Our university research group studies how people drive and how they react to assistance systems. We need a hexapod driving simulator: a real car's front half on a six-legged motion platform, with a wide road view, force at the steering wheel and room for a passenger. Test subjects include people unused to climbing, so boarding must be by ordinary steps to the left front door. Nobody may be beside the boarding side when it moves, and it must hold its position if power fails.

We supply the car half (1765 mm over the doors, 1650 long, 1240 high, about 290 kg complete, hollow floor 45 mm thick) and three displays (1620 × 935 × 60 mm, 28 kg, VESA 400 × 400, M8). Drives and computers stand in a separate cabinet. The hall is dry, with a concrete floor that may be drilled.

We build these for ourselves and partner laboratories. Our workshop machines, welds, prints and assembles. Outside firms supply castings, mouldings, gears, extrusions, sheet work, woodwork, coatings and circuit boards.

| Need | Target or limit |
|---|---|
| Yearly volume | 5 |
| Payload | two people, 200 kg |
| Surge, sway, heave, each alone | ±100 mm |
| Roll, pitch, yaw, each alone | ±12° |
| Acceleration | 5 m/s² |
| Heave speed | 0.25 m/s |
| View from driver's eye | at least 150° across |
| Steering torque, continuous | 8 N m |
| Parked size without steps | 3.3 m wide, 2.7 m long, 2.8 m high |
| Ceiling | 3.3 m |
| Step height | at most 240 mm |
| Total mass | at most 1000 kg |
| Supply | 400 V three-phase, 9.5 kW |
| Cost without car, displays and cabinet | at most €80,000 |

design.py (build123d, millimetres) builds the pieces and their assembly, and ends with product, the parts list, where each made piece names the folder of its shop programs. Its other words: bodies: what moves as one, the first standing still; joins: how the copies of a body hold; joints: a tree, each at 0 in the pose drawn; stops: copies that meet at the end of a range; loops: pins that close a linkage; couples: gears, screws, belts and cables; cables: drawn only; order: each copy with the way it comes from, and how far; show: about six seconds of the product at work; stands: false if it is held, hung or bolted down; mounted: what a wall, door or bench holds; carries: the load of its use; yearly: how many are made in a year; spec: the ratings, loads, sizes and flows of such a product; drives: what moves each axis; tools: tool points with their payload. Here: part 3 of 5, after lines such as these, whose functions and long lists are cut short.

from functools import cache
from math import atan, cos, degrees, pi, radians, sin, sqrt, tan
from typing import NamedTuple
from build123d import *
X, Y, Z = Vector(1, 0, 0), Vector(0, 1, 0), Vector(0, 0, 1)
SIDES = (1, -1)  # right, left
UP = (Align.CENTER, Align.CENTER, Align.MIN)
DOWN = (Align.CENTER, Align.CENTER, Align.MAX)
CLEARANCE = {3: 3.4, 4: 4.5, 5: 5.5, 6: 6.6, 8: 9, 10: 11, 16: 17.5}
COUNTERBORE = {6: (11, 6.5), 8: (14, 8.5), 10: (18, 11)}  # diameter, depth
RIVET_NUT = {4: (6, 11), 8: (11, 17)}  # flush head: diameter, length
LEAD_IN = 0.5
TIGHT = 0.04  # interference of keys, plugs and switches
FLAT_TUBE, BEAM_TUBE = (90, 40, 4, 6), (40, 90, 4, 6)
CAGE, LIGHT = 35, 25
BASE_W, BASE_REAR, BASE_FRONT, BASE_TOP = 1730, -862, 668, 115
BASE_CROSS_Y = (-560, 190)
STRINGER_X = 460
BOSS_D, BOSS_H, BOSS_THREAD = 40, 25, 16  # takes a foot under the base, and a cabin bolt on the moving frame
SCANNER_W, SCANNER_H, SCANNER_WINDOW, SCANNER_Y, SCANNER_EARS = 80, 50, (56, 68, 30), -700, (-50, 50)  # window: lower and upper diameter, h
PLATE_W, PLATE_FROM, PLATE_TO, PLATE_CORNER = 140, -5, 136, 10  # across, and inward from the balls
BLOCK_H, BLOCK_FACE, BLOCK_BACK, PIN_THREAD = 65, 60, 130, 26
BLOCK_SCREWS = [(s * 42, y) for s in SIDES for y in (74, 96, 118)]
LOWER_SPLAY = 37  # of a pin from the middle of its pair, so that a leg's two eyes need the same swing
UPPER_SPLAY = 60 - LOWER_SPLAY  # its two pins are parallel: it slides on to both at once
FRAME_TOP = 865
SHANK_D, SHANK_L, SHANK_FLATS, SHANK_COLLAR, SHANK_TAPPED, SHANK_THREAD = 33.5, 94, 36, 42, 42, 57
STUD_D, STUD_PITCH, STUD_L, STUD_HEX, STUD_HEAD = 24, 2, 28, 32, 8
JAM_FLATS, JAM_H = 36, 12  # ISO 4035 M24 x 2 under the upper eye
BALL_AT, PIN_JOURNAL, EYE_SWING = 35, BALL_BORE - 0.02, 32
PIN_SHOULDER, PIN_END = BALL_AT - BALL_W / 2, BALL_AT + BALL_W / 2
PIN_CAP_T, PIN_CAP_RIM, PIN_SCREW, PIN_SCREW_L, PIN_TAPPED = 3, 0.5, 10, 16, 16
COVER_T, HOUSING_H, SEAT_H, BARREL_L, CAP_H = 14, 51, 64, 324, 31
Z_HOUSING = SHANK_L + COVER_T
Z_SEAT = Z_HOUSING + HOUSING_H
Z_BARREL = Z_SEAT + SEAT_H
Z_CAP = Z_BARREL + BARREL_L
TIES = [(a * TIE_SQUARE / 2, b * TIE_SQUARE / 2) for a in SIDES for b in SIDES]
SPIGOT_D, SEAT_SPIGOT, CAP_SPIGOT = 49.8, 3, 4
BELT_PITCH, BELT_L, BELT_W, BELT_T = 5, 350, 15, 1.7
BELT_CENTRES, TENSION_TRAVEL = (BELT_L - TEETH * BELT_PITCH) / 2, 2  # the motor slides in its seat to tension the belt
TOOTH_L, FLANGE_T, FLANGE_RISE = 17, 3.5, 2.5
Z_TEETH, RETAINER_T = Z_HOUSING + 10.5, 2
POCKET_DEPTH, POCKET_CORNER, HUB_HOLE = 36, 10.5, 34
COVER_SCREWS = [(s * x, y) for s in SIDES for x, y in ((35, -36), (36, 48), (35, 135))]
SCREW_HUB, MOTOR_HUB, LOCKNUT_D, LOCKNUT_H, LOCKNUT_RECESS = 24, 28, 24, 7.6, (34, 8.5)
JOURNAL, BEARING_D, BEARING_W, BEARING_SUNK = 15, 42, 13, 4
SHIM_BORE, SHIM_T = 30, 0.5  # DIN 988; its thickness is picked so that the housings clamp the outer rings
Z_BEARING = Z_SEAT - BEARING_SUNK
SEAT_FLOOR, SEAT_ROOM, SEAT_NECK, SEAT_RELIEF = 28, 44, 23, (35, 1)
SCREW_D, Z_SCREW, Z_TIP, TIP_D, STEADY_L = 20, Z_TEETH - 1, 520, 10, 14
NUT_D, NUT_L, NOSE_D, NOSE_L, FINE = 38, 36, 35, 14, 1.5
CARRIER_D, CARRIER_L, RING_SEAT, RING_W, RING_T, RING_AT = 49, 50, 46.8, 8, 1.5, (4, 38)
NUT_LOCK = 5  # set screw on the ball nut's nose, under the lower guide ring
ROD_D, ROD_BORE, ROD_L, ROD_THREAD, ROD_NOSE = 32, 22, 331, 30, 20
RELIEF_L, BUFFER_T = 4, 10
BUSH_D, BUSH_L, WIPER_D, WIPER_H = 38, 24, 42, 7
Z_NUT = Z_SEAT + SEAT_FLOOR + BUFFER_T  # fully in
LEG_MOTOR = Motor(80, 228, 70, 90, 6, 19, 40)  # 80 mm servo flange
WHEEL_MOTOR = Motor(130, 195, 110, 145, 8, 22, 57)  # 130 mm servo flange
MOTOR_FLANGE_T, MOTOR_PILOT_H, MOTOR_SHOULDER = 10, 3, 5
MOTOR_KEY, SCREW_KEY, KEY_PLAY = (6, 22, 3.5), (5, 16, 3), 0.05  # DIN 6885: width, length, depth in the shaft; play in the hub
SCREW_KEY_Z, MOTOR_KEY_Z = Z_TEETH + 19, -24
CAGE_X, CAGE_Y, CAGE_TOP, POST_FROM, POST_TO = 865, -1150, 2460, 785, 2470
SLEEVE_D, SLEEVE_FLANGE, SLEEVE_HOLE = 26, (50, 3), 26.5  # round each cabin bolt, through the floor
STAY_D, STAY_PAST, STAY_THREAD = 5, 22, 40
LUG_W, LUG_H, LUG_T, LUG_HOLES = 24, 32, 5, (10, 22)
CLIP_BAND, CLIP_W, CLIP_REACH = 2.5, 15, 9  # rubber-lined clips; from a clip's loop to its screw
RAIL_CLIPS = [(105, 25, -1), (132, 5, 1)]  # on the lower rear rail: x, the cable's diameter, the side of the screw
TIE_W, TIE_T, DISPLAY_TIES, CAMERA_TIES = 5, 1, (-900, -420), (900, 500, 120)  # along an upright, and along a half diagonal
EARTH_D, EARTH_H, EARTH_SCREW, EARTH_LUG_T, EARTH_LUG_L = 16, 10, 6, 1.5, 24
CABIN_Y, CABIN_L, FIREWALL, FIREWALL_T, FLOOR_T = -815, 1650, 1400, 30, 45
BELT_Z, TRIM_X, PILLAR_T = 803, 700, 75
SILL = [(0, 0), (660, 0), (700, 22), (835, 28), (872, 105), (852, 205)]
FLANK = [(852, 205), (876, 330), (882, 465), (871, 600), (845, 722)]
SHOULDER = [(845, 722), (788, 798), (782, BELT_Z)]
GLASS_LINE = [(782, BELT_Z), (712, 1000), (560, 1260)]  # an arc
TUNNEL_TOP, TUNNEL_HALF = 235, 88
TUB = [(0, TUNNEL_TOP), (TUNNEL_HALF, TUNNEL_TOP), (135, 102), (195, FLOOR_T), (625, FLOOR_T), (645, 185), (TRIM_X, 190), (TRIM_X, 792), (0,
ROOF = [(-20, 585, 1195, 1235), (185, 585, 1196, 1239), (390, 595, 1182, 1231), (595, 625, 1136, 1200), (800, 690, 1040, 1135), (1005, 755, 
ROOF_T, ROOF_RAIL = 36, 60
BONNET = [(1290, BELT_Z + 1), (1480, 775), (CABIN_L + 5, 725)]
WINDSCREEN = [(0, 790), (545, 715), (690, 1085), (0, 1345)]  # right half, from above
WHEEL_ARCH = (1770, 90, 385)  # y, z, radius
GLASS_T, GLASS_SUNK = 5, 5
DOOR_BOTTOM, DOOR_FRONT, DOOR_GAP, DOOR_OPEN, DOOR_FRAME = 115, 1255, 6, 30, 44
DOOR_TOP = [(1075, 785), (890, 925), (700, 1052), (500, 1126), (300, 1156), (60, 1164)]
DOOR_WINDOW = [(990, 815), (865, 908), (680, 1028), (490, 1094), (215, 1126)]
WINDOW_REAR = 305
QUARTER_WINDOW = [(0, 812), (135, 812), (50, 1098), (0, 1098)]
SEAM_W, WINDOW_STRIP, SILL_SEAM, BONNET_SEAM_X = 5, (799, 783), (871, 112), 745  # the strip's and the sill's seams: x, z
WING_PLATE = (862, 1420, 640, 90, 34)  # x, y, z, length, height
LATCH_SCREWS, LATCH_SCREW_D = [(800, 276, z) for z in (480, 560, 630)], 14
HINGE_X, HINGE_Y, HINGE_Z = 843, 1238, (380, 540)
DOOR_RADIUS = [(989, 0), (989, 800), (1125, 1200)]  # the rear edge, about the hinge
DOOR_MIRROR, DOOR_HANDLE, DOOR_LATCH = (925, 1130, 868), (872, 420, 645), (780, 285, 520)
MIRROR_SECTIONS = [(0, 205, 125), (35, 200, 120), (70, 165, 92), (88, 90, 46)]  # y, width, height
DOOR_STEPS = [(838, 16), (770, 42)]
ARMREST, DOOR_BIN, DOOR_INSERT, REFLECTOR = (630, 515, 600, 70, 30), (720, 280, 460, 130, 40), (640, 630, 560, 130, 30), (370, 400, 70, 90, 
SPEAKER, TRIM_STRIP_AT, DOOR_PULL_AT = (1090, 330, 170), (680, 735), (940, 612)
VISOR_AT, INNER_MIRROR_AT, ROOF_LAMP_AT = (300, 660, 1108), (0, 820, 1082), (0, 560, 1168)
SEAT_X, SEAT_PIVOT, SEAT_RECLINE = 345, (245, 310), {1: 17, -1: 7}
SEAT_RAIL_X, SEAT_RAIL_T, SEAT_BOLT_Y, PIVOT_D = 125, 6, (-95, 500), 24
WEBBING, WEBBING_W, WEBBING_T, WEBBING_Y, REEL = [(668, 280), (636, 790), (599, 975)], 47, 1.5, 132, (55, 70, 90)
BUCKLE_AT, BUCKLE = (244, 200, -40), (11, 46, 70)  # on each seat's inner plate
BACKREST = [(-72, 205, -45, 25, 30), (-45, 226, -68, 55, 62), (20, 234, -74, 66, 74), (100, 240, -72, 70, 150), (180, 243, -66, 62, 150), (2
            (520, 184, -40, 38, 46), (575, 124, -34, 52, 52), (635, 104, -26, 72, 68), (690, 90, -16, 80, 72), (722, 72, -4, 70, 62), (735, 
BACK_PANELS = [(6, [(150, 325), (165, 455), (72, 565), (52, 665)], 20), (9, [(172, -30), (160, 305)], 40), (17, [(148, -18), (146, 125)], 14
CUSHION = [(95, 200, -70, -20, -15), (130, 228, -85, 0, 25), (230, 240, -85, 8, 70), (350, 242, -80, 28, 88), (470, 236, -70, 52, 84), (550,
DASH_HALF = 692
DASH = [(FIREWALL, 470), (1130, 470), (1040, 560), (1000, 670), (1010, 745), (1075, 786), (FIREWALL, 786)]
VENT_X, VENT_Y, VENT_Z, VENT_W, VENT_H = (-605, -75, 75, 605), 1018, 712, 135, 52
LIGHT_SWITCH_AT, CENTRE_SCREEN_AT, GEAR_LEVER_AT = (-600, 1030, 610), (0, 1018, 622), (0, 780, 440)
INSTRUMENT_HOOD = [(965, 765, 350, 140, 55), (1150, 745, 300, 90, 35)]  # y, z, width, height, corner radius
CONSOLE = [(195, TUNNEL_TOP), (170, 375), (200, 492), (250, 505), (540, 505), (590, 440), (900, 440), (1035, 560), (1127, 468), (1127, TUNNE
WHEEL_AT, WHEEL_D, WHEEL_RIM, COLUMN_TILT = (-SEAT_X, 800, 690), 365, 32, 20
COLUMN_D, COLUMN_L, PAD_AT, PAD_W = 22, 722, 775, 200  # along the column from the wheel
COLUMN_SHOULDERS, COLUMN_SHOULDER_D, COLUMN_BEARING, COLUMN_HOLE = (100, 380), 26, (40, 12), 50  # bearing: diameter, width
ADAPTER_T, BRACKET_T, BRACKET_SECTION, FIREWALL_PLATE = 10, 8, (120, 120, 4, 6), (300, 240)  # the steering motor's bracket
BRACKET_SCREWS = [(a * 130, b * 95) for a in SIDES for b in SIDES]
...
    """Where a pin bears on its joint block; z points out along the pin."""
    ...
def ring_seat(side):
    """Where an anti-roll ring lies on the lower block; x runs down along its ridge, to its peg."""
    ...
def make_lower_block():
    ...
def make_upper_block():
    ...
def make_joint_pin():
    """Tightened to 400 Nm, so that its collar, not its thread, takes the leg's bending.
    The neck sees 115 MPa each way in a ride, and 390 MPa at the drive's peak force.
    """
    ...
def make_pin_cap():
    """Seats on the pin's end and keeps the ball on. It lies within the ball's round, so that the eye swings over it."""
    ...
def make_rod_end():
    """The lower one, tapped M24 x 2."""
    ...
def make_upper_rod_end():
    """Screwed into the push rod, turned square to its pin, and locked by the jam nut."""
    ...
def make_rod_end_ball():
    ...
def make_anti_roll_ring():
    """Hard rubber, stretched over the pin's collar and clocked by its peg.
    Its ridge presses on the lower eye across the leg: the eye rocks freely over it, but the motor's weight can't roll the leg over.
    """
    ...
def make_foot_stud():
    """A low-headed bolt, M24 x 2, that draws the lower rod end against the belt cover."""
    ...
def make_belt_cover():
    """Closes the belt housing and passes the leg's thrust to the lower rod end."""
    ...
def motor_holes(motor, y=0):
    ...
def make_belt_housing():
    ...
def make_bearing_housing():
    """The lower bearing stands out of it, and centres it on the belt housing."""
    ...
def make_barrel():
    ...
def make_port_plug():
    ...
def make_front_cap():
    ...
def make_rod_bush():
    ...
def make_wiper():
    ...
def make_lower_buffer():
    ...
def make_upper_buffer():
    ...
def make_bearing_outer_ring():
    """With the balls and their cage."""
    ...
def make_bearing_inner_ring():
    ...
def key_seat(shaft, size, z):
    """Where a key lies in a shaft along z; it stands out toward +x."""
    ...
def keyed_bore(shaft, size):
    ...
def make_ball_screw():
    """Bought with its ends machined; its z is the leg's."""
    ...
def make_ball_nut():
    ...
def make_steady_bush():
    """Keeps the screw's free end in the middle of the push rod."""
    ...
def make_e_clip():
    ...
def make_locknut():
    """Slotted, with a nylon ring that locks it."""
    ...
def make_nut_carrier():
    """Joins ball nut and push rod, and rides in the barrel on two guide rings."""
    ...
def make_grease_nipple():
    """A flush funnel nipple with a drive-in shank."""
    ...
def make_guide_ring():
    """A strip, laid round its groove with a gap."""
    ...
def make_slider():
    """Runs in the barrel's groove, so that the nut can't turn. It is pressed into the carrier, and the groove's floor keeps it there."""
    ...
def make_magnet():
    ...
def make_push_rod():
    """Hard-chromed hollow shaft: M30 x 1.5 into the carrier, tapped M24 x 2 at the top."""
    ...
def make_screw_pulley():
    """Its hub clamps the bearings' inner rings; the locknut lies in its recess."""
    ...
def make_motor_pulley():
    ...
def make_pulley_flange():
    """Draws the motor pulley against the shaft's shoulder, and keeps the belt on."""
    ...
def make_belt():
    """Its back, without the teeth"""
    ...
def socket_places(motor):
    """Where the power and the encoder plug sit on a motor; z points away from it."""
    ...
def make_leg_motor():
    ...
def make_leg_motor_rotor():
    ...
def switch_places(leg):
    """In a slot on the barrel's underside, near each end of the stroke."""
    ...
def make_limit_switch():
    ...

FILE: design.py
# ================================================================== cabin: the front half of a donor car

def flank_section(inner):
    """The outer skin from the sill up to the belt, closed by the inner corners; right side."""
    with BuildSketch(Plane.XZ) as section:
        with BuildLine():
            Polyline(inner[-1], *SILL[SILL.index(inner[-1]) + 1:])
            Spline(*FLANK)
            Polyline(*SHOULDER, *inner)
        make_face()
    return section.sketch


def glass_band(inset, thickness, foot=0):
    """A strip that follows the side glass, so far under the skin; right side. foot carries it down into the belt."""
    outer, inner = ([(x - d, z) for x, z in GLASS_LINE] for d in (inset, inset + thickness))
    inner = [(max(x, 0), z) for x, z in inner]
    with BuildSketch(Plane.XZ) as band:
        with BuildLine():
            ThreePointArc(*outer)
            Line(outer[-1], inner[-1])
            ThreePointArc(*inner) if inner[0][0] else Line(inner[0], inner[-1])
            Polyline(inner[0], (inner[0][0], BELT_Z - foot - 1), (outer[0][0], BELT_Z - foot - 1), outer[0])
        make_face()
    return band.sketch


def whole(half):
    with BuildSketch(Plane.XZ) as section:
        add([Plane.XZ.to_local_coords(f) for f in half.faces()])
        mirror(about=Plane.YZ)
    return section.sketch


@cache
def under_roof(drop=0, rail=0):
    """All that lies under roof and windscreen, or so far inside them."""
    with BuildPart() as room:
        for y, x, z, crown in ROOF:
            rise = crown - z
            half = [(0.4 * x, crown - 0.12 * rise - drop), (0.72 * x - rail / 2, crown - 0.42 * rise - drop), (x - 45 - rail, z + 0.16 * rise - drop - rail / 4), (x + 20 - rail, z - 25 - drop - rail / 2), (x + 85 - rail, z - 130 - drop - rail / 2)]
            line = [*[(-a, b) for a, b in reversed(half)], (0, crown - drop), *half]
            with BuildSketch(Plane.XZ.offset(-y)):
                with BuildLine():
                    Spline(*line)
                    Polyline(line[-1], (line[-1][0] + 150, 200), (line[0][0] - 150, 200), line[0])
                make_face()
        loft()
    return room.part


def windscreen_shape(gap):
    top, corner, foot, cowl = WINDSCREEN
    with BuildSketch(Plane.XY.offset(BELT_Z + 3 + gap)) as shape:
        with BuildLine():
            ThreePointArc((-corner[0], corner[1]), top, corner)
            Line(corner, foot)
            ThreePointArc(foot, cowl, (-foot[0], foot[1]))
            Line((-foot[0], foot[1]), (-corner[0], corner[1]))
        make_face()
        fillet(shape.vertices(), 45)
    return shape.sketch


def door_shape(gap):
    """The front door from the side, with a gap all round."""
    top = [(y + 0.6 * gap, z + gap) for y, z in DOOR_TOP]
    with BuildSketch(Plane.YZ) as shape:
        with BuildLine():
            Spline(*top)
            Polyline(top[-1], (top[-1][0], DOOR_BOTTOM - gap), (DOOR_FRONT - 70 + gap, DOOR_BOTTOM - gap), (DOOR_FRONT + gap, DOOR_BOTTOM + 90 - gap), (DOOR_FRONT + gap, FLANK[-1][1] + gap - 10), (DOOR_FRONT - 55 + gap, top[0][1]), top[0])
        make_face()
    return shape.sketch


def window_shape():
    with BuildSketch(Plane.YZ) as shape:
        with BuildLine():
            Spline(*DOOR_WINDOW)
            Polyline(DOOR_WINDOW[-1], (WINDOW_REAR, DOOR_WINDOW[0][1]), DOOR_WINDOW[0])
        make_face()
    return shape.sketch


def door_swing(gap):
    """What the rear edge sweeps about the hinge."""
    with BuildSketch(Plane.YZ.shift_origin((0, HINGE_Y, 0)).offset(HINGE_X)) as half:
        Polygon((0, 0), *[(r + gap, z) for r, z in DOOR_RADIUS], (0, DOOR_RADIUS[-1][1]), align=None)
    return half.sketch


def seams(*places):
    """The sections of seams that run along the skin."""
    with BuildSketch(Plane.XZ) as section:
        with Locations(*places):
            Rectangle(SEAM_W, SEAM_W)
    return section.sketch


def make_cabin_shell():
    """Body with its trim, carpet and the car's own nuts for seats and pedals; it is drilled for the floor sleeves and the steering bracket."""
    with BuildPart() as greenhouse:
        extrude(whole(glass_band(1, 800, 20)), FIREWALL, dir=Y)
        add(under_roof(), mode=Mode.INTERSECT)
    with BuildPart() as headroom:
        extrude(whole(glass_band(PILLAR_T, 800, 30)), FIREWALL - 20, dir=Y)
        add(under_roof(ROOF_T, ROOF_RAIL), mode=Mode.INTERSECT)
    with BuildPart() as doorway:
        extrude(door_shape(DOOR_GAP), 1000, dir=X)
        revolve(door_swing(DOOR_GAP), HINGE, mode=Mode.INTERSECT)
        with BuildSketch(Plane.XZ):
            Polygon((TRIM_X - 4, 0), (950, 0), (950, 1250), (500, 1250), (500, 780), (TRIM_X - 4, 780), align=None)
        extrude(amount=CABIN_L, dir=Y, mode=Mode.INTERSECT)
        with Locations((HINGE_X, HINGE_Y, sum(HINGE_Z) / 2)):
            Cylinder(46, 460)
        with BuildSketch(Plane.YZ.offset(520)):
            Polygon(*QUARTER_WINDOW, align=None)
        extrude(amount=400, dir=X)
        mirror(about=Plane.YZ)
    with BuildPart() as shell:
        extrude(whole(flank_section([(0, BELT_Z), SILL[0]])), CABIN_L, dir=Y)
        with BuildSketch(Plane.YZ):
            with BuildLine():
                ThreePointArc(*BONNET)
                Polyline(BONNET[-1], (BONNET[-1][0], BONNET[0][1]), BONNET[0])
            make_face()
            with Locations(WHEEL_ARCH[:2]):
                Circle(WHEEL_ARCH[2])
        with Locations((0, FIREWALL + FIREWALL_T, 0)):
            Box(1560, CABIN_L, 690, align=(Align.CENTER, Align.MIN, Align.MIN), mode=Mode.SUBTRACT)
        extrude(amount=1000, both=True, mode=Mode.SUBTRACT)
        with Locations((0, FIREWALL - 20, 0)):
            Box(1320, 20 + FIREWALL_T, 400, align=(Align.CENTER, Align.MIN, Align.MIN))
        add(greenhouse.part)
        with BuildSketch(Plane.XZ):
            Polygon(*both_halves(TUB), align=None)
        extrude(amount=FIREWALL, dir=Y, mode=Mode.SUBTRACT)
        add(headroom.part, mode=Mode.SUBTRACT)
        add(doorway.part, mode=Mode.SUBTRACT)
        extrude(windscreen_shape(0), 500, dir=Z, mode=Mode.SUBTRACT)
        for s in SIDES:  # door hinges
            with Locations(*[(s * HINGE_X, HINGE_Y, z) for z in HINGE_Z]):
                Cylinder(5, 70)
                with Locations((0, 22)):
                    Box(18, 62, 40)
        with Locations(*[(s * VISOR_AT[0], *VISOR_AT[1:]) for s in SIDES]):
            Box(300, 130, 40, rotation=(-17, 0, 0))
        with Locations(ROOF_LAMP_AT):
            Box(170, 130, 36, rotation=(-11, 0, 0))
        with Locations(INNER_MIRROR_AT):
            Box(24, 130, 24, rotation=(-32, 0, 0))
            with Locations((0, 62, -48)):
                Box(220, 30, 58)
        extrude(seams(*[(s * x, z) for s in SIDES for x, z in (WINDOW_STRIP, SILL_SEAM)]), WINDOW_REAR, dir=Y, mode=Mode.SUBTRACT)
        with BuildSketch(*[Plane.YZ.offset(s * BONNET_SEAM_X) for s in SIDES]):  # between bonnet and wings
            with BuildLine():
                ThreePointArc(*[(y, z - SEAM_W) for y, z in BONNET])
                Polyline((BONNET[-1][0], BONNET[-1][1] - SEAM_W), (BONNET[-1][0], BONNET[0][1]), BONNET[0], (BONNET[0][0], BONNET[0][1] - SEAM_W))
            make_face()
        extrude(amount=SEAM_W / 2, both=True, mode=Mode.SUBTRACT)
        with BuildSketch(*[Plane.YZ.offset(s * WING_PLATE[0]) for s in SIDES]):
            with Locations(WING_PLATE[1:3]):
                RectangleRounded(*WING_PLATE[3:], 8)
        extrude(amount=9, both=True)
        with Locations(COLUMN * Pos(0, 0, PAD_AT)):
            bore(COLUMN_HOLE, PAD_W)
        with Locations(*[BRACKET_SEAT * Pos(x, y) for x, y in BRACKET_SCREWS]):
            bore(RIVET_NUT[8][0], FIREWALL_T)
        with Locations(*[(x, y - CABIN_Y, FLOOR_T) for x, y in MOUNTS]):
            bore(SLEEVE_HOLE, FLOOR_T)
        with Locations(*[(s * SEAT_X + x, SEAT_PIVOT[0] + y, FLOOR_T) for s in SIDES for x, y in SEAT_BOLTS]):
            bore(8, 20)
        with Locations(*[CASE_SEAT * Pos(x, y) for x, y in CASE_EARS]):
            bore(4, 14)
        with Locations(*[place((x + s, FIREWALL, PEDAL_PIVOT[1]), -Y) for x in PEDAL_X.values() for s in PEDAL_SCREW_X]):
            bore(6, 16)
        with Locations(*[place((x, 0, z), -Y) for x, z in CUT_SCREWS]):
            bore(5, 14)
        with Locations((*FLOOR_HOLE[:2], FLOOR_T)):
            bore(FLOOR_HOLE[2], FLOOR_T)
    return shell.part


def make_floor_sleeve():
    """Takes a cabin bolt's pull through the hollow floor, which its flange holds down."""
    (flange, height), hole = SLEEVE_FLANGE, CLEARANCE[BOSS_THREAD]
    with BuildPart() as sleeve:
        revolve(turned([(hole, 0), (SLEEVE_D - 2 * LEAD_IN, 0), (SLEEVE_D, LEAD_IN), (SLEEVE_D, FLOOR_T), (flange, FLOOR_T), (flange, FLOOR_T + height), (hole, FLOOR_T + height)]), Axis.Z)
    return sleeve.part


def door(side):
    with BuildPart() as leaf:
        extrude(flank_section([(TRIM_X + 7, BELT_Z), (TRIM_X, 770), (TRIM_X, SILL[2][1])]), CABIN_L, dir=Y)
        extrude(glass_band(1, DOOR_FRAME, 20), CABIN_L, dir=Y)
        extrude(door_shape(0), 1000, dir=X, mode=Mode.INTERSECT)
        revolve(door_swing(0), HINGE, mode=Mode.INTERSECT)
        extrude(window_shape(), 1000, dir=X, mode=Mode.SUBTRACT)
        rear = HINGE_Y - DOOR_RADIUS[0][0]
        for x, reach in DOOR_STEPS:
            with BuildSketch(Plane.YZ.offset(x)):
                Polygon((rear, DOOR_BOTTOM), (DOOR_FRONT, DOOR_BOTTOM), (DOOR_FRONT, DOOR_BOTTOM + reach), (rear + 3 * reach, DOOR_BOTTOM + reach), (rear + reach + 8, DOOR_BOTTOM + 3 * reach),
                        (rear + reach + 8, FLANK[-1][1] - 80), (rear, BELT_Z - 60 + reach), align=None)
            extrude(amount=x - TRIM_X, dir=-X, mode=Mode.SUBTRACT)
        with BuildSketch(Plane.YZ.offset(TRIM_X)):
            for y, z, *size in (ARMREST, DOOR_BIN):
                with Locations((y, z)):
                    RectangleRounded(*size)
        extrude(amount=34, dir=-X)
        with BuildSketch(Plane.YZ.offset(TRIM_X)):
            for y, z, *size in (DOOR_INSERT, REFLECTOR):
                with Locations((y, z)):
                    RectangleRounded(*size)
            with Locations(SPEAKER[:2]):
                Circle(SPEAKER[2] / 2)
        extrude(amount=10, dir=X, mode=Mode.SUBTRACT)
        with Locations((TRIM_X - 17, DOOR_BIN[0], DOOR_BIN[1] + DOOR_BIN[3] / 2)):
            Box(24, 370, 90, align=DOWN, mode=Mode.SUBTRACT)
        with Locations(Pos(DOOR_HANDLE) * Pos(50, -10)):  # the dish behind the handle
            Sphere(75, rotation=(0, 90, 0), mode=Mode.SUBTRACT)
        with BuildSketch(Plane(DOOR_HANDLE)):
            RectangleRounded(56, 215, 22)
            with Locations((-12, -5)):
                RectangleRounded(52, 130, 16, mode=Mode.SUBTRACT)
        extrude(amount=15, both=True)
        with Locations(DOOR_MIRROR):  # mirror and its arm
            with Locations((-75, 32, -92)):
                Box(150, 50, 34, rotation=(0, -42, 0))
        for y, w, h in MIRROR_SECTIONS:
            with BuildSketch(Plane.XZ.offset(-DOOR_MIRROR[1] - y)):
                with Locations(DOOR_MIRROR[::2]):
                    RectangleRounded(w, h, 0.36 * h)
        loft()
        with Locations(*[(HINGE_X, HINGE_Y, z) for z in HINGE_Z]):
            Cylinder(5.05, 72, mode=Mode.SUBTRACT)
            with Locations((4, 14)):
                Box(54, 60, 40.2, mode=Mode.SUBTRACT)
        with Locations(DOOR_LATCH):
            Box(90, 50, 22, mode=Mode.SUBTRACT)
        with Locations(*[place(at, Y) for at in LATCH_SCREWS]):  # the sunk heads of the latch's screws
            bore(LATCH_SCREW_D, 10)
        extrude(seams(WINDOW_STRIP), DOOR_TOP[0][0], dir=Y, mode=Mode.SUBTRACT)
        if side < 0:
            mirror(about=Plane.YZ, mode=Mode.REPLACE)
    return leaf.part


def make_right_door():
    return door(1)


def make_left_door():
    return door(-1)


def side_glass(shape, side):
    with BuildPart() as pane:
        extrude(glass_band(GLASS_SUNK, GLASS_T), CABIN_L, dir=Y)
        extrude(shape, 1000, dir=X, mode=Mode.INTERSECT)
        if side < 0:
            mirror(about=Plane.YZ, mode=Mode.REPLACE)
    return pane.part


def quarter_shape():
    with BuildSketch(Plane.YZ) as shape:
        Polygon(*QUARTER_WINDOW, align=None)
    return shape.sketch


def make_right_window():
    return side_glass(window_shape(), 1)


def make_left_window():
    return side_glass(window_shape(), -1)


def make_right_quarter_glass():
    return side_glass(quarter_shape(), 1)


def make_left_quarter_glass():
    return side_glass(quarter_shape(), -1)


def make_windscreen():
    with BuildPart() as glass:
        extrude(windscreen_shape(0), 500, dir=Z)
        add(under_roof(GLASS_SUNK), mode=Mode.INTERSECT)
        add(under_roof(GLASS_SUNK + GLASS_T + 1), mode=Mode.SUBTRACT)
    return glass.part


def make_mirror_glass():
    with BuildPart() as glass:
        with BuildSketch():
            RectangleRounded(180, 102, 36)
        extrude(amount=2)
    return glass.part


def make_door_trim():
    """The bright strip under the window."""
    with BuildPart() as strip:
        with BuildSketch():
            RectangleRounded(520, 22, 8)
        extrude(amount=4)
    return strip.part


def make_door_pull():
    with BuildPart() as pull:
        with BuildSketch():
            RectangleRounded(120, 110, 22)
            RectangleRounded(96, 86, 12, mode=Mode.SUBTRACT)
        extrude(amount=18)
    return pull.part

def make_dashboard():
    """Its steel cross beam and the column's jacket are drawn as one with it"""
    with BuildPart() as dash:
        with BuildSketch(Plane.YZ) as profile:
            Polygon(*DASH, align=None)
            fillet([v for v in profile.vertices() if v.X < FIREWALL], 30)
        extrude(amount=DASH_HALF, both=True)
        for y, z, *size in INSTRUMENT_HOOD:
            with BuildSketch(Plane.XZ.offset(-y)):
                with Locations((-SEAT_X, z)):
                    RectangleRounded(*size)
        loft()
        y, z, w, h, r = INSTRUMENT_HOOD[0]
        with BuildSketch(Plane.XZ.offset(-y)):
            with Locations((-SEAT_X, z + 5)):
                RectangleRounded(w - 35, h - 40, r - 13)
        extrude(amount=35, dir=Y, mode=Mode.SUBTRACT)
        with BuildSketch(Plane(COLUMN * Pos(0, 0, 70))):  # column shroud
            RectangleRounded(115, 100, 30)
        extrude(amount=230)
        with Locations(COLUMN):
            Cylinder(COLUMN_SHOULDER_D / 2 + 2, 400, align=UP, mode=Mode.SUBTRACT)
            with Locations((0, 0, 400)):
                Cylinder(35, 400, align=UP, mode=Mode.SUBTRACT)
        with Locations(*COLUMN_BEARINGS):
            Cylinder(COLUMN_BEARING[0] / 2, COLUMN_BEARING[1], align=UP, mode=Mode.SUBTRACT)
        with BuildSketch(Plane.XZ.offset(-VENT_Y)):  # vent openings
            with Locations(*[(x, VENT_Z) for x in VENT_X]):
                RectangleRounded(VENT_W, VENT_H, 12)
        extrude(amount=40, dir=-Y, mode=Mode.SUBTRACT)
        with Locations(place(LIGHT_SWITCH_AT, (0, -3, -1))):
            Cylinder(32, 30)
            Box(10, 50, 56)
        with Locations(place(CENTRE_SCREEN_AT, (0, -11, -4), X)):
            Box(230, 90, 10, mode=Mode.SUBTRACT)
    return dash.part


def louvred(w, h, depth):
    with BuildPart() as vent:
        with BuildSketch():
            RectangleRounded(w, h, 12)
        extrude(amount=depth)
        with BuildSketch(Plane.XY.offset(2)):
            with GridLocations(w / 2 - 6, (h - 14) / 3, 2, 3):
                Rectangle(w / 2 - 14, (h - 14) / 3 - 3)
        extrude(amount=depth, mode=Mode.SUBTRACT)
    return vent.part


def make_dash_vent():
    return louvred(VENT_W, VENT_H, 20)


def make_console_vent():
    return louvred(2 * TUNNEL_HALF - 14, 104, 10)


def make_console():
    """The gear lever is drawn as one with it"""
    with BuildPart() as console:
        with BuildSketch(Plane.YZ):
            Polygon(*CONSOLE, align=None)
        extrude(amount=TUNNEL_HALF, both=True)
        chamfer([e for e in console.edges() if abs(e.center().X) > 1 and e.center().Z > TUNNEL_TOP + 1 and e.center().Y < 1000], 6)
        with Locations(GEAR_LEVER_AT):
            Cone(42, 12, 45, align=UP)
            Cylinder(9, 100, align=UP)
            with Locations((0, 0, 115)):
                Sphere(26)
        with Locations(*[(0, 186, z) for z in (290, 345)]):  # seams of the rear flap
            Box(140, 30, 4, mode=Mode.SUBTRACT)
        with Locations(STOP_AT):
            bore(STOP_HOLE, 6)
            with Locations((0, 0, -6)):
                bore(50, 90)
        with Locations(place((0, *CONSOLE_HOLE[:2]), X)):
            Cylinder(CONSOLE_HOLE[2] / 2, 2 * TUNNEL_HALF, mode=Mode.SUBTRACT)
        with Locations((0, (STOP_AT[1] + CONSOLE_HOLE[0]) / 2, 330)):
            Box(120, 360, 140, mode=Mode.SUBTRACT)
    return console.part


def upholstery(rows, plane):
    """A padded body through rows of station, half width, back, front and bolster."""
    with BuildPart() as pad:
        for at, half, back, front, bolster in rows:
            depth = max(front, bolster) - back
            right = [(0.62 * half, back + 0.02 * depth), (0.93 * half, back + 0.2 * depth), (half, back + 0.6 * depth), (0.88 * half, bolster), (0.55 * half, front + 0.12 * (bolster - front))]
            line = [(0, back), *right, (0, front), *[(-x, y) for x, y in reversed(right)]]
            with BuildSketch(plane.offset(at)):
                with BuildLine():
                    add(Edge.make_spline([Vector(p) for p in line], periodic=True, parameters=list(range(len(line) + 1))))
                make_face()
        loft()
    return pad.part


def make_backrest():
    """A sports backrest with its headrest in one, about its pivot."""
    pad = upholstery(BACKREST, Plane.XY)
    panels = []
    for proud, outline, corner in BACK_PANELS:
        with BuildPart() as panel:
            with BuildSketch(Plane.XZ.offset(12)) as shape:
                Polygon(*both_halves(outline), align=None)
                fillet(shape.vertices(), corner)
            extrude(amount=100, dir=-Y)
            add(Pos(0, -proud) * pad, mode=Mode.INTERSECT)
        panels.append(panel.part)
    with BuildPart() as back:
        add(pad)
        for panel in panels:
            add(panel)
        Cylinder(PIVOT_D / 2, 600, rotation=(0, 90, 0), mode=Mode.SUBTRACT)
    return back.part


def make_seat_base():
    """Cushion, recliner plates and runners, about the backrest's pivot. Runners and recliner are drawn locked"""
    floor = FLOOR_T - SEAT_PIVOT[1]
    with BuildPart() as base:
        add(upholstery([(-y, *rest) for y, *rest in CUSHION], Plane.XZ))
        for s in SIDES:
            with BuildSketch(Plane.YZ.offset(s * 240)):
                Polygon((-35, 30), (-45, -20), (-20, -88), (300, -70), (300, -10), (35, 30), align=None)
            extrude(amount=4, both=True)
            with BuildSketch(Plane.YZ.offset(s * SEAT_RAIL_X)):
                start, end = SEAT_BOLT_Y
                Polygon((start - 18, floor), (end + 18, floor), (end + 18, floor + SEAT_RAIL_T), (end - 25, floor + SEAT_RAIL_T), (end - 60, -50), (140, -50), (90, -110), (start + 70, -110), (start + 25, floor + SEAT_RAIL_T), (start - 18, floor + SEAT_RAIL_T), align=None)
                Polygon((30, floor + 35), (end - 90, floor + 35), (end - 100, -130), (30, -135), align=None, mode=Mode.SUBTRACT)
            extrude(amount=14, both=True)
        Cylinder(PIVOT_D / 2, 480, rotation=(0, 90, 0))
        with Locations((0, -12, -100)):
            Cylinder(15, 470, rotation=(0, 90, 0))
        with Locations((0, 250, -45)):
            Cylinder(12, 480, rotation=(0, 90, 0))
        with Locations(*[(x, y, floor + SEAT_RAIL_T) for x, y in SEAT_BOLTS]):
            bore(CLEARANCE[8], SEAT_RAIL_T)
    return base.part


def make_seat_belt():
    """Reel, webbing, tongue and guide, as they hang on the right pillar."""
    with BuildPart() as belt:
        with Locations((TRIM_X, 0, WEBBING[0][1])):
            Box(*REEL, align=(Align.MAX, Align.CENTER, Align.MAX))
        with BuildSketch(Plane.XZ):
            Polygon(*WEBBING, *[(x - WEBBING_T, z) for x, z in reversed(WEBBING)], align=None)
        extrude(amount=WEBBING_W / 2, both=True)
        for (x, z), size in zip(WEBBING[1:], ((10, 60, 50), (14, 70, 30))):
            with Locations((x, 0, z)):
                Box(*size)
    return belt.part


def make_belt_buckle():
    """On its stalk, with the contact that tells that the belt is fastened."""
    with BuildPart() as buckle:
        Box(3, BUCKLE[1] / 2, BUCKLE[2], align=(Align.MIN, Align.CENTER, Align.MIN))
        with Locations((0, 0, BUCKLE[2])):
            Box(*BUCKLE, align=(Align.MIN, Align.CENTER, Align.MIN))
        with Locations((BUCKLE[0] / 2, 0, 2 * BUCKLE[2])):
            Box(3, BUCKLE[1] / 2, BUCKLE[2], mode=Mode.SUBTRACT)
    return buckle.part


def make_steering_wheel():
    """With the car's own column, which lies between its two bearings and is notched for a pinch bolt; z runs away from the driver."""
    with BuildPart() as wheel:
        Torus((WHEEL_D - WHEEL_RIM) / 2, WHEEL_RIM / 2)
        with BuildSketch(Plane.XY.offset(-10)):
            RectangleRounded(140, 120, 45)
        extrude(amount=78)
        with Locations((0, 0, 2)):
            Box(WHEEL_D - WHEEL_RIM, 40, 16)
            Box(46, (WHEEL_D - WHEEL_RIM) / 2, 16, align=(Align.CENTER, Align.MIN, Align.CENTER))
        Cylinder(COLUMN_D / 2 - 0.005, COLUMN_L, align=UP)
        with Locations((0, 0, COLUMN_SHOULDERS[0])):
            Cylinder(COLUMN_SHOULDER_D / 2, COLUMN_SHOULDERS[1] - COLUMN_SHOULDERS[0], align=UP)
        with Locations((CABIN * COLUMN).inverse() * COUPLING_AT * PINCH_SEATS[2]):
            Cylinder(PINCH_SCREW / 2 + 0.1, 2 * COUPLING_D, mode=Mode.SUBTRACT)
    return wheel.part


def make_column_bearing():
    return ring(COLUMN_BEARING[0], COLUMN_D + 0.05, COLUMN_BEARING[1])


def make_firewall_plate():
    """The foot of the steering motor's bracket. Its screws are tightened last, once the column has lined the motor up."""
    with BuildPart() as plate:
        with BuildSketch():
            RectangleRounded(*FIREWALL_PLATE, PLATE_CORNER)
            Circle(COLUMN_HOLE / 2, mode=Mode.SUBTRACT)
            with Locations(*BRACKET_SCREWS):
                Circle(CLEARANCE[8] / 2, mode=Mode.SUBTRACT)
        extrude(amount=BRACKET_T)
    return plate.part


def make_bracket_tube():
    """Carries the motor's torque to the firewall and guards the coupling, whose screws go in through the holes on top."""
    return sawn(BRACKET_TUBE, PINCH_HOLES)


def make_motor_adapter():
    """Carries the steering motor, square to the column, on the bracket's tube."""
    with BuildPart() as plate:
        with BuildSketch():
            RectangleRounded(PAD_W, PAD_W, PLATE_CORNER)
            Circle(WHEEL_MOTOR.pilot / 2 + 0.15, mode=Mode.SUBTRACT)
            with Locations(*motor_holes(WHEEL_MOTOR)):
                Circle(WHEEL_MOTOR.screw / 2, mode=Mode.SUBTRACT)
        extrude(amount=ADAPTER_T)
    return plate.part


def make_steering_coupling():
    """A slit sleeve that two screws clamp on each shaft: the motor's, with its key, goes in at z = 0, the column at the other end."""
    with BuildPart() as coupling:
        Cylinder(COUPLING_D / 2, COUPLING_L, align=DOWN)
        chamfer(coupling.edges().filter_by(GeomType.CIRCLE), COUPLING_CHAMFER)
        extrude(keyed_bore(WHEEL_MOTOR.shaft, MOTOR_KEY), -COUPLING_L, mode=Mode.SUBTRACT)
        Box(COUPLING_SLIT, COUPLING_D, COUPLING_L, align=(Align.CENTER, Align.MIN, Align.MAX), mode=Mode.SUBTRACT)
        with Locations(*PINCH_SEATS):
            Cylinder(COUNTERBORE[PINCH_SCREW][0] / 2, COUPLING_D, align=UP, mode=Mode.SUBTRACT)
            bore(CLEARANCE[PINCH_SCREW], PINCH_SEAT)
            bore(PINCH_SCREW, COUPLING_D)
    return coupling.part


def make_pedal_housing():
    """Holds the pivot, the return spring and the sensor; about the pivot, with the firewall toward +y."""
    wall = FIREWALL - PEDAL_PIVOT[0]
    with BuildPart() as housing:
        with Locations((0, wall - 4)):
            Box(104, 8, 60)
        with Locations((0, wall / 2 - 14)):
            Box(56, wall + 20, 60)
        with Locations((0, -8, -10)):
            Box(24.2, 66, 66, mode=Mode.SUBTRACT)
        Cylinder(5, 56, rotation=(0, 90, 0))
        with Locations(*[place((x, wall - 8, 0), -Y) for x in PEDAL_SCREW_X]):
            bore(CLEARANCE[6], 8)
    return housing.part


def pedal(pad_w, pad_h):
    with BuildPart() as lever:
        with BuildSketch(Plane.YZ):
            Circle(16)
            Polygon((-14, 6), (-75, -110), (-118, -215), (-100, -222), (-55, -118), (10, -10), align=None)
            Circle(5.05, mode=Mode.SUBTRACT)
        extrude(amount=12, both=True)
        with Locations(Pos(0, -114, -205) * Rot(-22, 0, 0)):
            Box(pad_w, 12, pad_h)
    return lever.part


def make_accelerator_pedal():
    return pedal(45, 130)


def make_brake_pedal():
    return pedal(100, 62)


def make_roof_cover():
    return flat(both_halves(ROOF_COVER), CUT_COVER_T, ROOF_COVER_SCREWS, CUT_COVER_HOLE, broken=True)


def make_side_cover():
    return flat(SIDE_COVER, CUT_COVER_T, SIDE_COVER_SCREWS, CUT_COVER_HOLE, broken=True)


def make_floor_cover():
    return flat(both_halves(FLOOR_COVER), CUT_COVER_T, FLOOR_COVER_SCREWS, CUT_COVER_HOLE, [((s * x, z), r) for (x, z), r in FLOOR_COVER_BLENDS for s in SIDES], broken=True)


# ================================================================== electrics

def make_interface_board():
    with BuildPart() as board:
        with BuildSketch():
            Rectangle(BOARD_L, BOARD_W)
            with Locations(*BOARD_HOLES):
                Circle(3.2 / 2, mode=Mode.SUBTRACT)
        extrude(amount=BOARD_T)
    return board.part


def make_board_case():
    with BuildPart() as case:
        with BuildSketch():
            RectangleRounded(CASE_L, CASE_W, 6)
            with Locations(*CASE_EARS):
                RectangleRounded(24, 24, 5)
                Circle(CLEARANCE[4] / 2, mode=Mode.SUBTRACT)
        extrude(amount=CASE_WALL)
        with BuildSketch():
            RectangleRounded(CASE_L, CASE_W, 6)
            RectangleRounded(CASE_L - 2 * CASE_WALL, CASE_W - 2 * CASE_WALL, 3, mode=Mode.SUBTRACT)
            with Locations(*CASE_SCREWS):
                Rectangle(10, 10)
        extrude(amount=CASE_H)
        with Locations(*BOARD_HOLES):
            Cylinder(3.5, CASE_WALL + CASE_POST, align=UP)
        with Locations(*[(x, y, CASE_WALL + CASE_POST) for x, y in BOARD_HOLES]):
            bore(2.3, CASE_POST + 1)
        with Locations(*[(x, y, CASE_H) for x, y in CASE_SCREWS]):
            bore(2.3, 10)
        with Locations(*CASE_ENTRIES):
            bore(ENTRY_D, CASE_WALL)
        with Locations(place((0, -CASE_W / 2, USB_Z), -Y)):  # for the USB plug
            bore(14, CASE_WALL)
    return case.part


def make_case_lid():
    with BuildPart() as lid:
        with BuildSketch():
            RectangleRounded(CASE_L, CASE_W, 6)
            with Locations(*CASE_SCREWS):
                Circle(CLEARANCE[3] / 2, mode=Mode.SUBTRACT)
            with Locations(LAMP_AT):
                Circle(LAMP_WINDOW / 2, mode=Mode.SUBTRACT)
            with GridLocations(8, 0, 7, 1):
                SlotOverall(40, 2.5, rotation=90, mode=Mode.SUBTRACT)
        extrude(amount=CASE_WALL)
    return lid.part


def make_small_screw():
    """ISO 7049, 2.9 x 9.5."""
    with BuildPart() as screw:
        revolve(turned([(0, -9.5), (0.6, -9.5), (2.9, -7.2), (2.9, 0), (5.5, 0), (5.5, 1.4), (3.6, 2.4), (0, 2.4)]), Axis.Z)
    return screw.part


@cache
def make_grommet(hole, inside, wall):
    """A rubber sleeve with a collar, pushed into its hole from z. The lip that keeps it in is left out"""
    with BuildPart() as grommet:
        add(ring(hole + 4, inside, 2))
        add(Pos(0, 0, -wall) * ring(hole + TIGHT, inside, wall))
    return grommet.part


@cache
def make_cable_clip(d):
    """DIN 3016: the cable runs along y, and the screw stands toward +x."""
    loop = d / 2 + CLIP_BAND
    with BuildPart() as clip:
        with BuildSketch(Plane.XZ):
            with Locations((0, loop)):
                Circle(loop)
            Rectangle(loop + CLIP_REACH + 6, CLIP_BAND, align=Align.MIN)
            with Locations((0, loop)):
                Circle(d / 2, mode=Mode.SUBTRACT)
        extrude(amount=CLIP_W / 2, both=True)
        with Locations((loop + CLIP_REACH, 0, CLIP_BAND)):
            bore(CLEARANCE[4], CLIP_BAND)
    return clip.part


@cache
def make_cable_tie(d):
    """Round a light tube along z, and round a cable that lies on the tube's +x face."""
    half = LIGHT / 2
    with BuildPart() as tie:
        with BuildSketch():
            for t, mode in ((TIE_T, Mode.ADD), (0, Mode.SUBTRACT)):
                Polygon(*[(y, x) for x, y in both_halves([(half + t, -half - t), (half + t, half + t / 2), (d / 3 + t / 2, half + d + t)])], align=None, mode=mode)
        extrude(amount=TIE_W / 2, both=True, dir=Z)
        with Locations((-half, 0)):
            Box(5, 6, TIE_W + 2, align=(Align.MAX, Align.CENTER, Align.CENTER))
    return tie.part


def make_stay_tie():
    """Round both cross stays where they pass each other, so that they don't ring."""
    width, height = 1.5 * STAY_D + TIE_W, LUG_HOLES[1] - LUG_HOLES[0] + STAY_D
    with BuildPart() as tie:
        Box(TIE_W, width + 2 * TIE_T, height + 2 * TIE_T)
        Box(TIE_W, width, height, mode=Mode.SUBTRACT)
        with Locations((0, 0, height / 2)):
            Box(TIE_W + 2, 6, 5, align=UP)
    return tie.part


def make_earth_lug():
    """A crimped ring lug; its lead leaves along x."""
    with BuildPart() as lug:
        with BuildSketch():
            Circle(6)
            Rectangle(EARTH_LUG_L / 2 + 2, 8, align=(Align.MIN, Align.CENTER))
            Circle(6.4 / 2, mode=Mode.SUBTRACT)
        extrude(amount=EARTH_LUG_T)
        with Locations(place((EARTH_LUG_L, 0, 4), X)):
            Cylinder(4, EARTH_LUG_L / 2, align=DOWN)
    return lug.part


def make_terminal_box():
    with BuildPart() as box:
        Box(BOX_W, BOX_L, BOX_H, align=UP)
        fillet(box.edges().filter_by(Axis.Z), 6)
        with Locations((0, 0, BOX_WALL)):
            Box(BOX_W - 2 * BOX_WALL, BOX_L - 2 * BOX_WALL, BOX_H, align=UP, mode=Mode.SUBTRACT)
        with Locations(*[(0, y) for y in BOX_SCREW_Y]):
            Box(30, 32, EAR_T, align=UP)
            Hole(CLEARANCE[BOX_SCREW] / 2)
        with Locations(*[at for row in GLANDS for at in row[:2]]):
            bore(16, BOX_WALL)
        with Locations(*SMALL_GLANDS):
            bore(12, BOX_WALL)
        with Locations(*CONNECTOR_SEATS):  # the sockets' leads pass to the terminals
            Box(*CONNECTOR_CUT_OUT, BOX_WALL, align=DOWN, mode=Mode.SUBTRACT)
    return box.part


def make_terminal_box_lid():
    with BuildPart() as lid:
        Box(BOX_W, BOX_L, 6, align=UP)
        fillet(lid.edges().filter_by(Axis.Z), 6)
        with Locations(CONDUIT_FOOT):  # the conduit's elbow
            Box(44, 44, 44, align=DOWN)
            Cylinder(17, 15, align=UP)
    return lid.part


def make_terminal_strip():
    with BuildPart() as strip:
        Box(30, TERMINAL_L, 55, align=UP)
        with Locations((0, 0, 55)):
            with GridLocations(0, GLAND_STEP, 1, 8):
                Box(30, 2, 6, mode=Mode.SUBTRACT)
    return strip.part


def heavy_housing():
    """The housing of a heavy-duty socket of size 16 B, for one of the cabinet's cables; its frame is the earth contact."""
    Box(113, 43, 4, align=UP)
    Box(93, 43, 28, align=UP)
    with Locations((0, 0, CONTACT_Z)):
        Box(84, 35, 20, align=UP, mode=Mode.SUBTRACT)


def make_base_connector():
    """Three modules of 6 shrouded contacts, 830 V 16 A (Han E Protected), each for two motors' phases; one of 12, 250 V 10 A (Han DD), for the 24 V brakes."""
    with BuildPart() as socket:
        heavy_housing()
        for at, (grid, pin, well) in zip(GridLocations(MODULE_PITCH, 0, len(BASE_MODULES), 1).locations, BASE_MODULES):
            with Locations(at * Pos(0, 0, CONTACT_Z)):
                Box(*MODULE_SIZE, align=UP)
                with GridLocations(*grid):
                    Cylinder(well / 2, MODULE_SIZE[2], align=UP, mode=Mode.SUBTRACT)
                    Cylinder(pin / 2, CONTACT_L, align=UP)
    return socket.part


def make_signal_connector():
    """72 contacts, screened, for encoders, switches and the stop circuit."""
    columns, rows, pin = SIGNAL_INSERT
    with BuildPart() as socket:
        heavy_housing()
        with Locations((0, 0, CONTACT_Z)):
            with GridLocations(66 / columns, 28 / rows, columns, rows):
                Cylinder(pin / 2, CONTACT_L, align=UP)
    return socket.part


def make_scanner():
    """Looks out level, at ankle height, over the floor on the stair's side."""
    lower, upper, height = SCANNER_WINDOW
    with BuildPart() as scanner:
        Box(SCANNER_W, SCANNER_W, SCANNER_H, align=UP)
        fillet(scanner.edges().filter_by(Axis.Z), 10)
        with Locations((0, 0, SCANNER_H)):
            Cone(lower / 2, upper / 2, height, align=UP)
        with Locations(*[(0, y) for y in SCANNER_EARS]):
            Box(30, 22, EAR_T, align=UP)
            Hole(CLEARANCE[BOX_SCREW] / 2)
        with Locations(SCANNER_SOCKET):
            Cylinder(SIGNAL_PLUG[0] / 2, JUNCTION_SOCKET_H, align=UP)
    return scanner.part


@cache
def make_gland(d, flats, height, hole):
    with BuildPart() as gland:
        revolve(turned([(hole, -8), (d, -8), (d, 5.5), (flats + 2, 5.5), (flats + 2, height - 5), (d, height), (hole, height)]), Axis.Z)
        with BuildSketch():
            RegularPolygon(flats / 2, 6, major_radius=False)
            Circle(d / 2, mode=Mode.SUBTRACT)
        extrude(amount=3.5)
    return gland.part


def socket_box(plug, inlet, inlet_d):
    """A die-cast box with a gland for its supply and three sockets."""
    with BuildPart() as box:
        Box(JUNCTION_L, JUNCTION_W, JUNCTION_H, align=UP)
        fillet(box.edges().filter_by(Axis.Z), 5)
        with Locations(*[(x, 0) for x in JUNCTION_SCREW_X]):
            Box(32, 30, EAR_T, align=UP)
            Hole(CLEARANCE[BOX_SCREW] / 2)
        with Locations(*BOX_SOCKETS):
            Cylinder(plug[0] / 2, JUNCTION_SOCKET_H, align=UP)
        with Locations(inlet):
            Cylinder(inlet_d / 2, 15, align=UP)
    return box.part


def make_junction_box():
    """Low voltage only: battery, board and stop circuit, each on an M12 socket of another coding."""
    return socket_box(SIGNAL_PLUG, CONDUIT_TOP, 32)


def make_mains_box():
    """230 V only: a 7/8 inch socket for each display, which no other plug of the machine fits."""
    return socket_box(MAINS_PLUG, MAINS_GLAND, 20)


@cache
def make_round_plug(size):
    """Straight and keyed, with its coupling nut; its cable leaves along z."""
    inside, _, d, length = size
    with BuildPart() as plug:
        revolve(turned([(inside, 0), (d, 0), (d, length - 12), (d - 6, length), (0, length), (0, JUNCTION_SOCKET_H), (inside, JUNCTION_SOCKET_H)]), Axis.Z)
    return plug.part


def make_stop_button():
    with BuildPart() as button:
        revolve(turned([(0, -40), (STOP_HOLE, -40), (STOP_HOLE, 0), (30, 0), (30, 10), (20, 10), (20, 18), (40, 20), (40, 28), (28, 33), (0, 34)]), Axis.Z)
    return button.part


def make_stop_box():
    with BuildPart() as box:
        Box(*STOP_BOX, align=DOWN)
        fillet(box.edges().filter_by(Axis.Z), 5)
        with Locations(*[(x, 0) for x in STOP_BOX_EARS]):
            Box(28, 24, 3, align=DOWN)
            bore(CLEARANCE[4], 3)
        with Locations((0, 0, -3)):
            Box(*[size - 6 for size in STOP_BOX], align=DOWN, mode=Mode.SUBTRACT)
        with Locations(STAIR_BUTTON):
            bore(STOP_HOLE, 3)
        with Locations(place((0, STOP_BOX_GLAND, -STOP_BOX[2]), -Z)):
            Cylinder(8, 14, align=UP)
            Cylinder(2.6, 30, mode=Mode.SUBTRACT)
    return box.part


def make_battery():
    with BuildPart() as battery:
        Box(BATTERY_SIZE[0] - 8, BATTERY_SIZE[1] - 8, BATTERY_SIZE[2], align=UP)
        with Locations((0, 0, 0), (0, 0, BATTERY_SIZE[2] - 22)):
            Box(*BATTERY_SIZE[:2], 22, align=UP)
        with Locations((0, 25, BATTERY_SIZE[2])):
            Box(170, 100, 14, align=UP)
        with Locations(*BATTERY_POLES):
            Cylinder(POLE_D / 2, POLE_H, align=DOWN)
    return battery.part


@cache
def make_pole_clamp(length):
    """About the top of its pole; the lead leaves toward -y. Its slit and pinch bolt are left out"""
    with BuildPart() as clamp:
        Cylinder(POLE_D / 2 + 5, POLE_CLAMP_H, align=DOWN)
        Box(POLE_D + 2, length, POLE_CLAMP_H, align=(Align.CENTER, Align.MAX, Align.MAX))
        Hole((POLE_D - TIGHT) / 2)
    return clamp.part


def make_trunk_plug():
    """The hood of the displays' mains plug; its cable leaves toward -x."""
    with BuildPart() as plug:
        Box(60, 28, 28, align=(Align.MIN, Align.CENTER, Align.MIN))
        fillet(plug.edges().filter_by(Axis.X), 4)
    return plug.part


def make_video_plug():
    with BuildPart() as plug:
        Box(36, 20, 10, align=(Align.MIN, Align.CENTER, Align.MIN))
        with Locations((40, 0, 5)):
            Box(9, 14, 4.5)
    return plug.part


def make_usb_plug():
    with BuildPart() as plug:
        Box(30, 16, 8, align=(Align.MIN, Align.CENTER, Align.MIN))
        with Locations((36, 0, 4)):
            Box(12, 12, 4.5)
    return plug.part


# ================================================================== assembly

FLIP = Rot(180, 0, 0)
Z_CARRIER = Z_NUT + NUT_L + PARKED
MOTOR_AT = Pos(0, BELT_CENTRES, Z_SEAT)
CARRIER_AT, HEAD_AT = Pos(0, 0, Z_CARRIER), Pos(0, 0, LEG_L) * FLIP
PIN_SEATS = [*[pair * pin_seat(LOWER_SPLAY, s) for pair in LOWER_PAIRS for s in SIDES],
             *[UPPER_PAIRS[k - (s < 0)] * pin_seat(UPPER_SPLAY, s) for k in range(len(UPPER_PAIRS)) for s in SIDES]]  # leg by leg, below and then above
BALLS = [at * Pos(0, 0, BALL_AT) for at in PIN_SEATS]
SIGNAL_PLUGS = [*[JUNCTION_BOX * at for at in BOX_SOCKETS], SCANNER * SCANNER_SOCKET]  # battery, stop circuit, board, scanner
MAINS_PLUGS = [MAINS_BOX * at for at in BOX_SOCKETS]  # left, front and right display
CONNECTORS = [TERMINAL_BOX * at for at in CONNECTOR_SEATS]
LEG_PLUGS = [[leg.at * MOTOR_AT * at * Rot(0, 0, 90 + 90 * leg.hand) for at in socket_places(LEG_MOTOR)] for leg in LEGS]
WHEEL_PLUGS = [WHEEL_MOTOR_AT * at * Rot(0, 0, 180) for at in socket_places(WHEEL_MOTOR)]
PEDALS = [CABIN * Pos(x, *PEDAL_PIVOT) for x in PEDAL_X.values()]
SIDE_COVERS = [CUT_EDGE, CUT_EDGE * Pos(0, 0, CUT_COVER_T) * Rot(0, 180, 0)]
CAGE_CORNERS = [place((s * CAGE_X, CAGE_Y, z), way, X) for z, way in ((POST_TO, Z), (POST_FROM, -Z)) for s in SIDES]
OUTRIGGER_ENDS = [place((s * m.b[0], *m.b[1:]), X * s, Y) for m in (REAR_OUTRIGGER, FRONT_OUTRIGGER) for s in SIDES]
FLOOR_RAIL_ENDS = [STAIR * place((x, end[1], LIGHT / 2), way, X) for end, way in ((FLOOR_RAIL.a, -Y), (FLOOR_RAIL.b, Y)) for x in (LEFT, RIGHT)]
ARM_ENDS = [STAIR * place((-ARM_L, y, LIGHT / 2), -X, Y) for y in POST_Y[:2]]
CLIPS = [Pos(x, CAGE_Y, FRAME_TOP) * Rot(0, 0, 90 - 90 * s) for x, _, s in RAIL_CLIPS]
EARTH_LUGS = [at * Pos(0, 0, EARTH_H) for at in EARTH_POINTS]
POLES = [Pos(BATTERY_AT) * Pos(pole) for pole in BATTERY_POLES]
TRUNK_END, USB_END = Pos(665, -1760, 0) * Rot(0, 0, -85), Pos(235, -1122, 0) * Rot(0, 0, 10)
# The trunk is a bundle of seven cables, each with its own plug: steering power, video, mains, video, steering encoder, video, camera
TRUNK_PLUGS = [TRUNK_END * Pos(0, 35 * (k - 3)) for k in range(7)]
SERVO_STRANDS, VIDEO_STRANDS, MAINS_STRAND, CAMERA_STRAND = (0, 4), (1, 3, 5), 2, 6


def on_legs(piece, *places):
    """Copies of a piece at these places of each leg, leg by leg."""
    return [leg.at * at * piece for leg in LEGS for at in places]


def copies(piece, places):
    return [at * piece for at in places]


def pair(member):
    return [member.at(s) for s in SIDES]


def on_stair(piece, member, shifts):
    return [STAIR * member.at(1, *shift) * piece for shift in shifts]


if __name__ == "__main__":
    assembly = Compound(children=[
        *copies(make_base_side(), pair(BASE_SIDE)),  # Base side
        *copies(make_base_end(), [BASE_END.at(), Pos(0, sum(BASE_ENDS)) * Rot(0, 0, 180) * BASE_END.at()]),  # Base end
        BASE_CROSS.at(y=BASE_CROSS_Y[0]) * make_rear_cross_member(),  # Rear cross member-1
        BASE_CROSS.at(y=BASE_CROSS_Y[1]) * make_base_cross_member(),  # Base cross member-1
        *copies(make_rear_stub(), [REAR_STUB.at(x=k * STRINGER_X) for k in (1, -1, 0)]),  # Rear stub
        *copies(make_stringer(), [STRINGER.at(x=s * STRINGER_X) for s in SIDES]),  # Stringer
        STRINGER.at() * make_middle_stringer(),  # Middle stringer-1
        *copies(make_front_stub(), [FRONT_STUB.at(x=s * STRINGER_X) for s in SIDES]),  # Front stub
        Pos(0, 0, BASE_TOP) * make_base_deck(),  # Base deck-1
        *copies(make_boss(), [*[Pos(x, y, FOOT_BOSS_Z) for x, y in FEET], *[Pos(x, y, FRAME_TOP) for x, y in MOUNTS]]),  # Boss
        *copies(make_foot(), [Pos(x, y) for x, y in FEET]),  # Foot
        *copies(make_nut(16, 24, 8), [Pos(x, y, FOOT_BOSS_Z - 8) for x, y in FEET]),  # Foot nut
        *copies(make_anchor_post(), [Pos(x, y) for x, y in ANCHORS]),  # Anchor post
        *copies(make_floor_anchor(), [Pos(x, y, ANCHOR_POST_H + FLAT_TUBE[2]) for x, y in ANCHORS]),  # Floor anchor

        *copies(make_joint_plate(), LOWER_PAIRS + UPPER_PAIRS),  # Joint plate
        *copies(make_lower_block(), LOWER_PAIRS),  # Lower block
        *copies(make_upper_block(), UPPER_PAIRS),  # Upper block
        *copies(make_cap_screw(10, 65), [at * Pos(x, y, BLOCK_H - COUNTERBORE[10][1]) for at in LOWER_PAIRS + UPPER_PAIRS for x, y in BLOCK_SCREWS]),  # Block screw
        *copies(make_joint_pin(), PIN_SEATS),  # Joint pin
        *copies(make_rod_end_ball(), BALLS[:len(LEGS)]),  # Rod end ball
        *copies(make_rod_end_ball(), BALLS[len(LEGS):]),  # Upper rod end ball
        *copies(make_anti_roll_ring(), [at * ring_seat(s) for at in LOWER_PAIRS for s in SIDES]),  # Anti-roll ring
        *copies(make_pin_cap(), [at * Pos(0, 0, PIN_END) for at in PIN_SEATS]),  # Pin cap
        *copies(make_cap_screw(PIN_SCREW, PIN_SCREW_L), [at * Pos(0, 0, PIN_END + PIN_CAP_T) for at in PIN_SEATS]),  # Joint screw

        *on_legs(make_rod_end(), Pos()),  # Rod end
        *on_legs(make_upper_rod_end(), HEAD_AT),  # Upper rod end
        *on_legs(make_foot_stud(), Pos(0, 0, Z_HOUSING) * FLIP),  # Foot stud
        *on_legs(make_belt_cover(), Pos(0, 0, SHANK_L)),  # Belt cover
        *on_legs(make_cap_screw(6, 20), *[Pos(x, y, SHANK_L + COUNTERBORE[6][1]) * FLIP for x, y in COVER_SCREWS]),  # Cover screw
        *on_legs(make_belt_housing(), Pos(0, 0, Z_HOUSING)),  # Belt housing
        *on_legs(make_bearing_housing(), Pos(0, 0, Z_SEAT)),  # Bearing housing
        *on_legs(make_cap_screw(8, 90), *[Pos(x, y, Z_HOUSING + POCKET_DEPTH + COUNTERBORE[8][1]) * FLIP for x, y in TIES]),  # Tie screw
        *on_legs(make_barrel(), Pos(0, 0, Z_BARREL)),  # Barrel
        *on_legs(make_port_plug(), Pos(0, 0, Z_BARREL) * GREASE_PORT, Pos(0, 0, Z_HOUSING) * BELT_PORT),  # Port plug
        *on_legs(make_front_cap(), Pos(0, 0, Z_CAP)),  # Front cap
        *on_legs(make_cap_screw(8, 40), *[Pos(x, y, Z_CAP + CAP_H - COUNTERBORE[8][1]) for x, y in TIES]),  # Front cap screw
        *on_legs(make_rod_bush(), Pos(0, 0, Z_CAP - CAP_SPIGOT)),  # Rod bush
        *on_legs(make_wiper(), Pos(0, 0, Z_CAP + CAP_H - WIPER_H)),  # Wiper
        *on_legs(make_lower_buffer(), Pos(0, 0, Z_SEAT + SEAT_FLOOR)),  # Lower buffer
        *on_legs(make_upper_buffer(), Pos(0, 0, Z_CAP - CAP_SPIGOT - BUFFER_T)),  # Upper buffer
        *on_legs(make_bearing_outer_ring(), Pos(0, 0, Z_BEARING), Pos(0, 0, Z_BEARING + BEARING_W)),  # Bearing outer ring
        *on_legs(make_bearing_inner_ring(), Pos(0, 0, Z_BEARING), Pos(0, 0, Z_BEARING + BEARING_W)),  # Bearing inner ring
        *on_legs(make_washer(BEARING_D, SHIM_BORE, SHIM_T), Pos(0, 0, Z_BEARING + 2 * BEARING_W)),  # Shim
        *on_legs(make_ball_screw(), Pos()),  # Ball screw
        *on_legs(make_key(SCREW_KEY), key_seat(JOURNAL, SCREW_KEY, SCREW_KEY_Z)),  # Screw key
        *on_legs(make_screw_pulley(), Pos(0, 0, Z_TEETH)),  # Screw pulley
        *on_legs(make_locknut(), Pos(0, 0, Z_TEETH + LOCKNUT_RECESS[1] - LOCKNUT_H)),  # Locknut
        *on_legs(make_steady_bush(), Pos(0, 0, Z_TIP)),  # Steady bush
        *on_legs(make_e_clip(), Pos(0, 0, Z_TIP + STEADY_L + 0.1)),  # E-clip
        *on_legs(make_ball_nut(), Pos(0, 0, Z_CARRIER - NUT_L)),  # Ball nut
        *on_legs(make_nut_carrier(), CARRIER_AT),  # Nut carrier
        *on_legs(make_set_screw(NUT_LOCK, 5), CARRIER_AT * NUT_LOCK_SEAT * Pos(0, 0, 5)),  # Carrier screw
        *on_legs(make_guide_ring(), *[CARRIER_AT * Pos(0, 0, z + 0.05) for z in RING_AT]),  # Guide ring
        *on_legs(make_slider(), CARRIER_AT * SLIDER_SEAT),  # Slider
        *on_legs(make_grease_nipple(), CARRIER_AT * NIPPLE_SEAT),  # Grease nipple
        *on_legs(make_magnet(), *[CARRIER_AT * at for at in MAGNET_SEATS]),  # Magnet
        *on_legs(make_push_rod(), CARRIER_AT * Pos(0, 0, CARRIER_L)),  # Push rod
        *on_legs(make_nut(STUD_D, JAM_FLATS, JAM_H), CARRIER_AT * Pos(0, 0, CARRIER_L + ROD_L)),  # Jam nut
        *on_legs(make_leg_motor(), MOTOR_AT),  # Leg motor
        *on_legs(make_leg_motor_rotor(), MOTOR_AT),  # Leg motor rotor
        *on_legs(make_motor_screw(), *[MOTOR_AT * Pos(x, y, MOTOR_FLANGE_T) for x, y in motor_holes(LEG_MOTOR)]),  # Motor screw
        *on_legs(make_key(MOTOR_KEY), MOTOR_AT * key_seat(LEG_MOTOR.shaft, MOTOR_KEY, MOTOR_KEY_Z)),  # Motor key
        *on_legs(make_motor_pulley(), Pos(0, BELT_CENTRES, Z_TEETH)),  # Motor pulley
        *on_legs(make_pulley_flange(), Pos(0, BELT_CENTRES, Z_TEETH - RETAINER_T)),  # Pulley flange
        *on_legs(make_cap_screw(6, 16), Pos(0, BELT_CENTRES, Z_TEETH - RETAINER_T) * FLIP),  # Pulley screw
        *on_legs(make_belt(), Pos(0, 0, Z_TEETH + (TOOTH_L - BELT_W) / 2)),  # Belt
        *copies(make_limit_switch(), [at for leg in LEGS for at in switch_places(leg)]),  # Limit switch
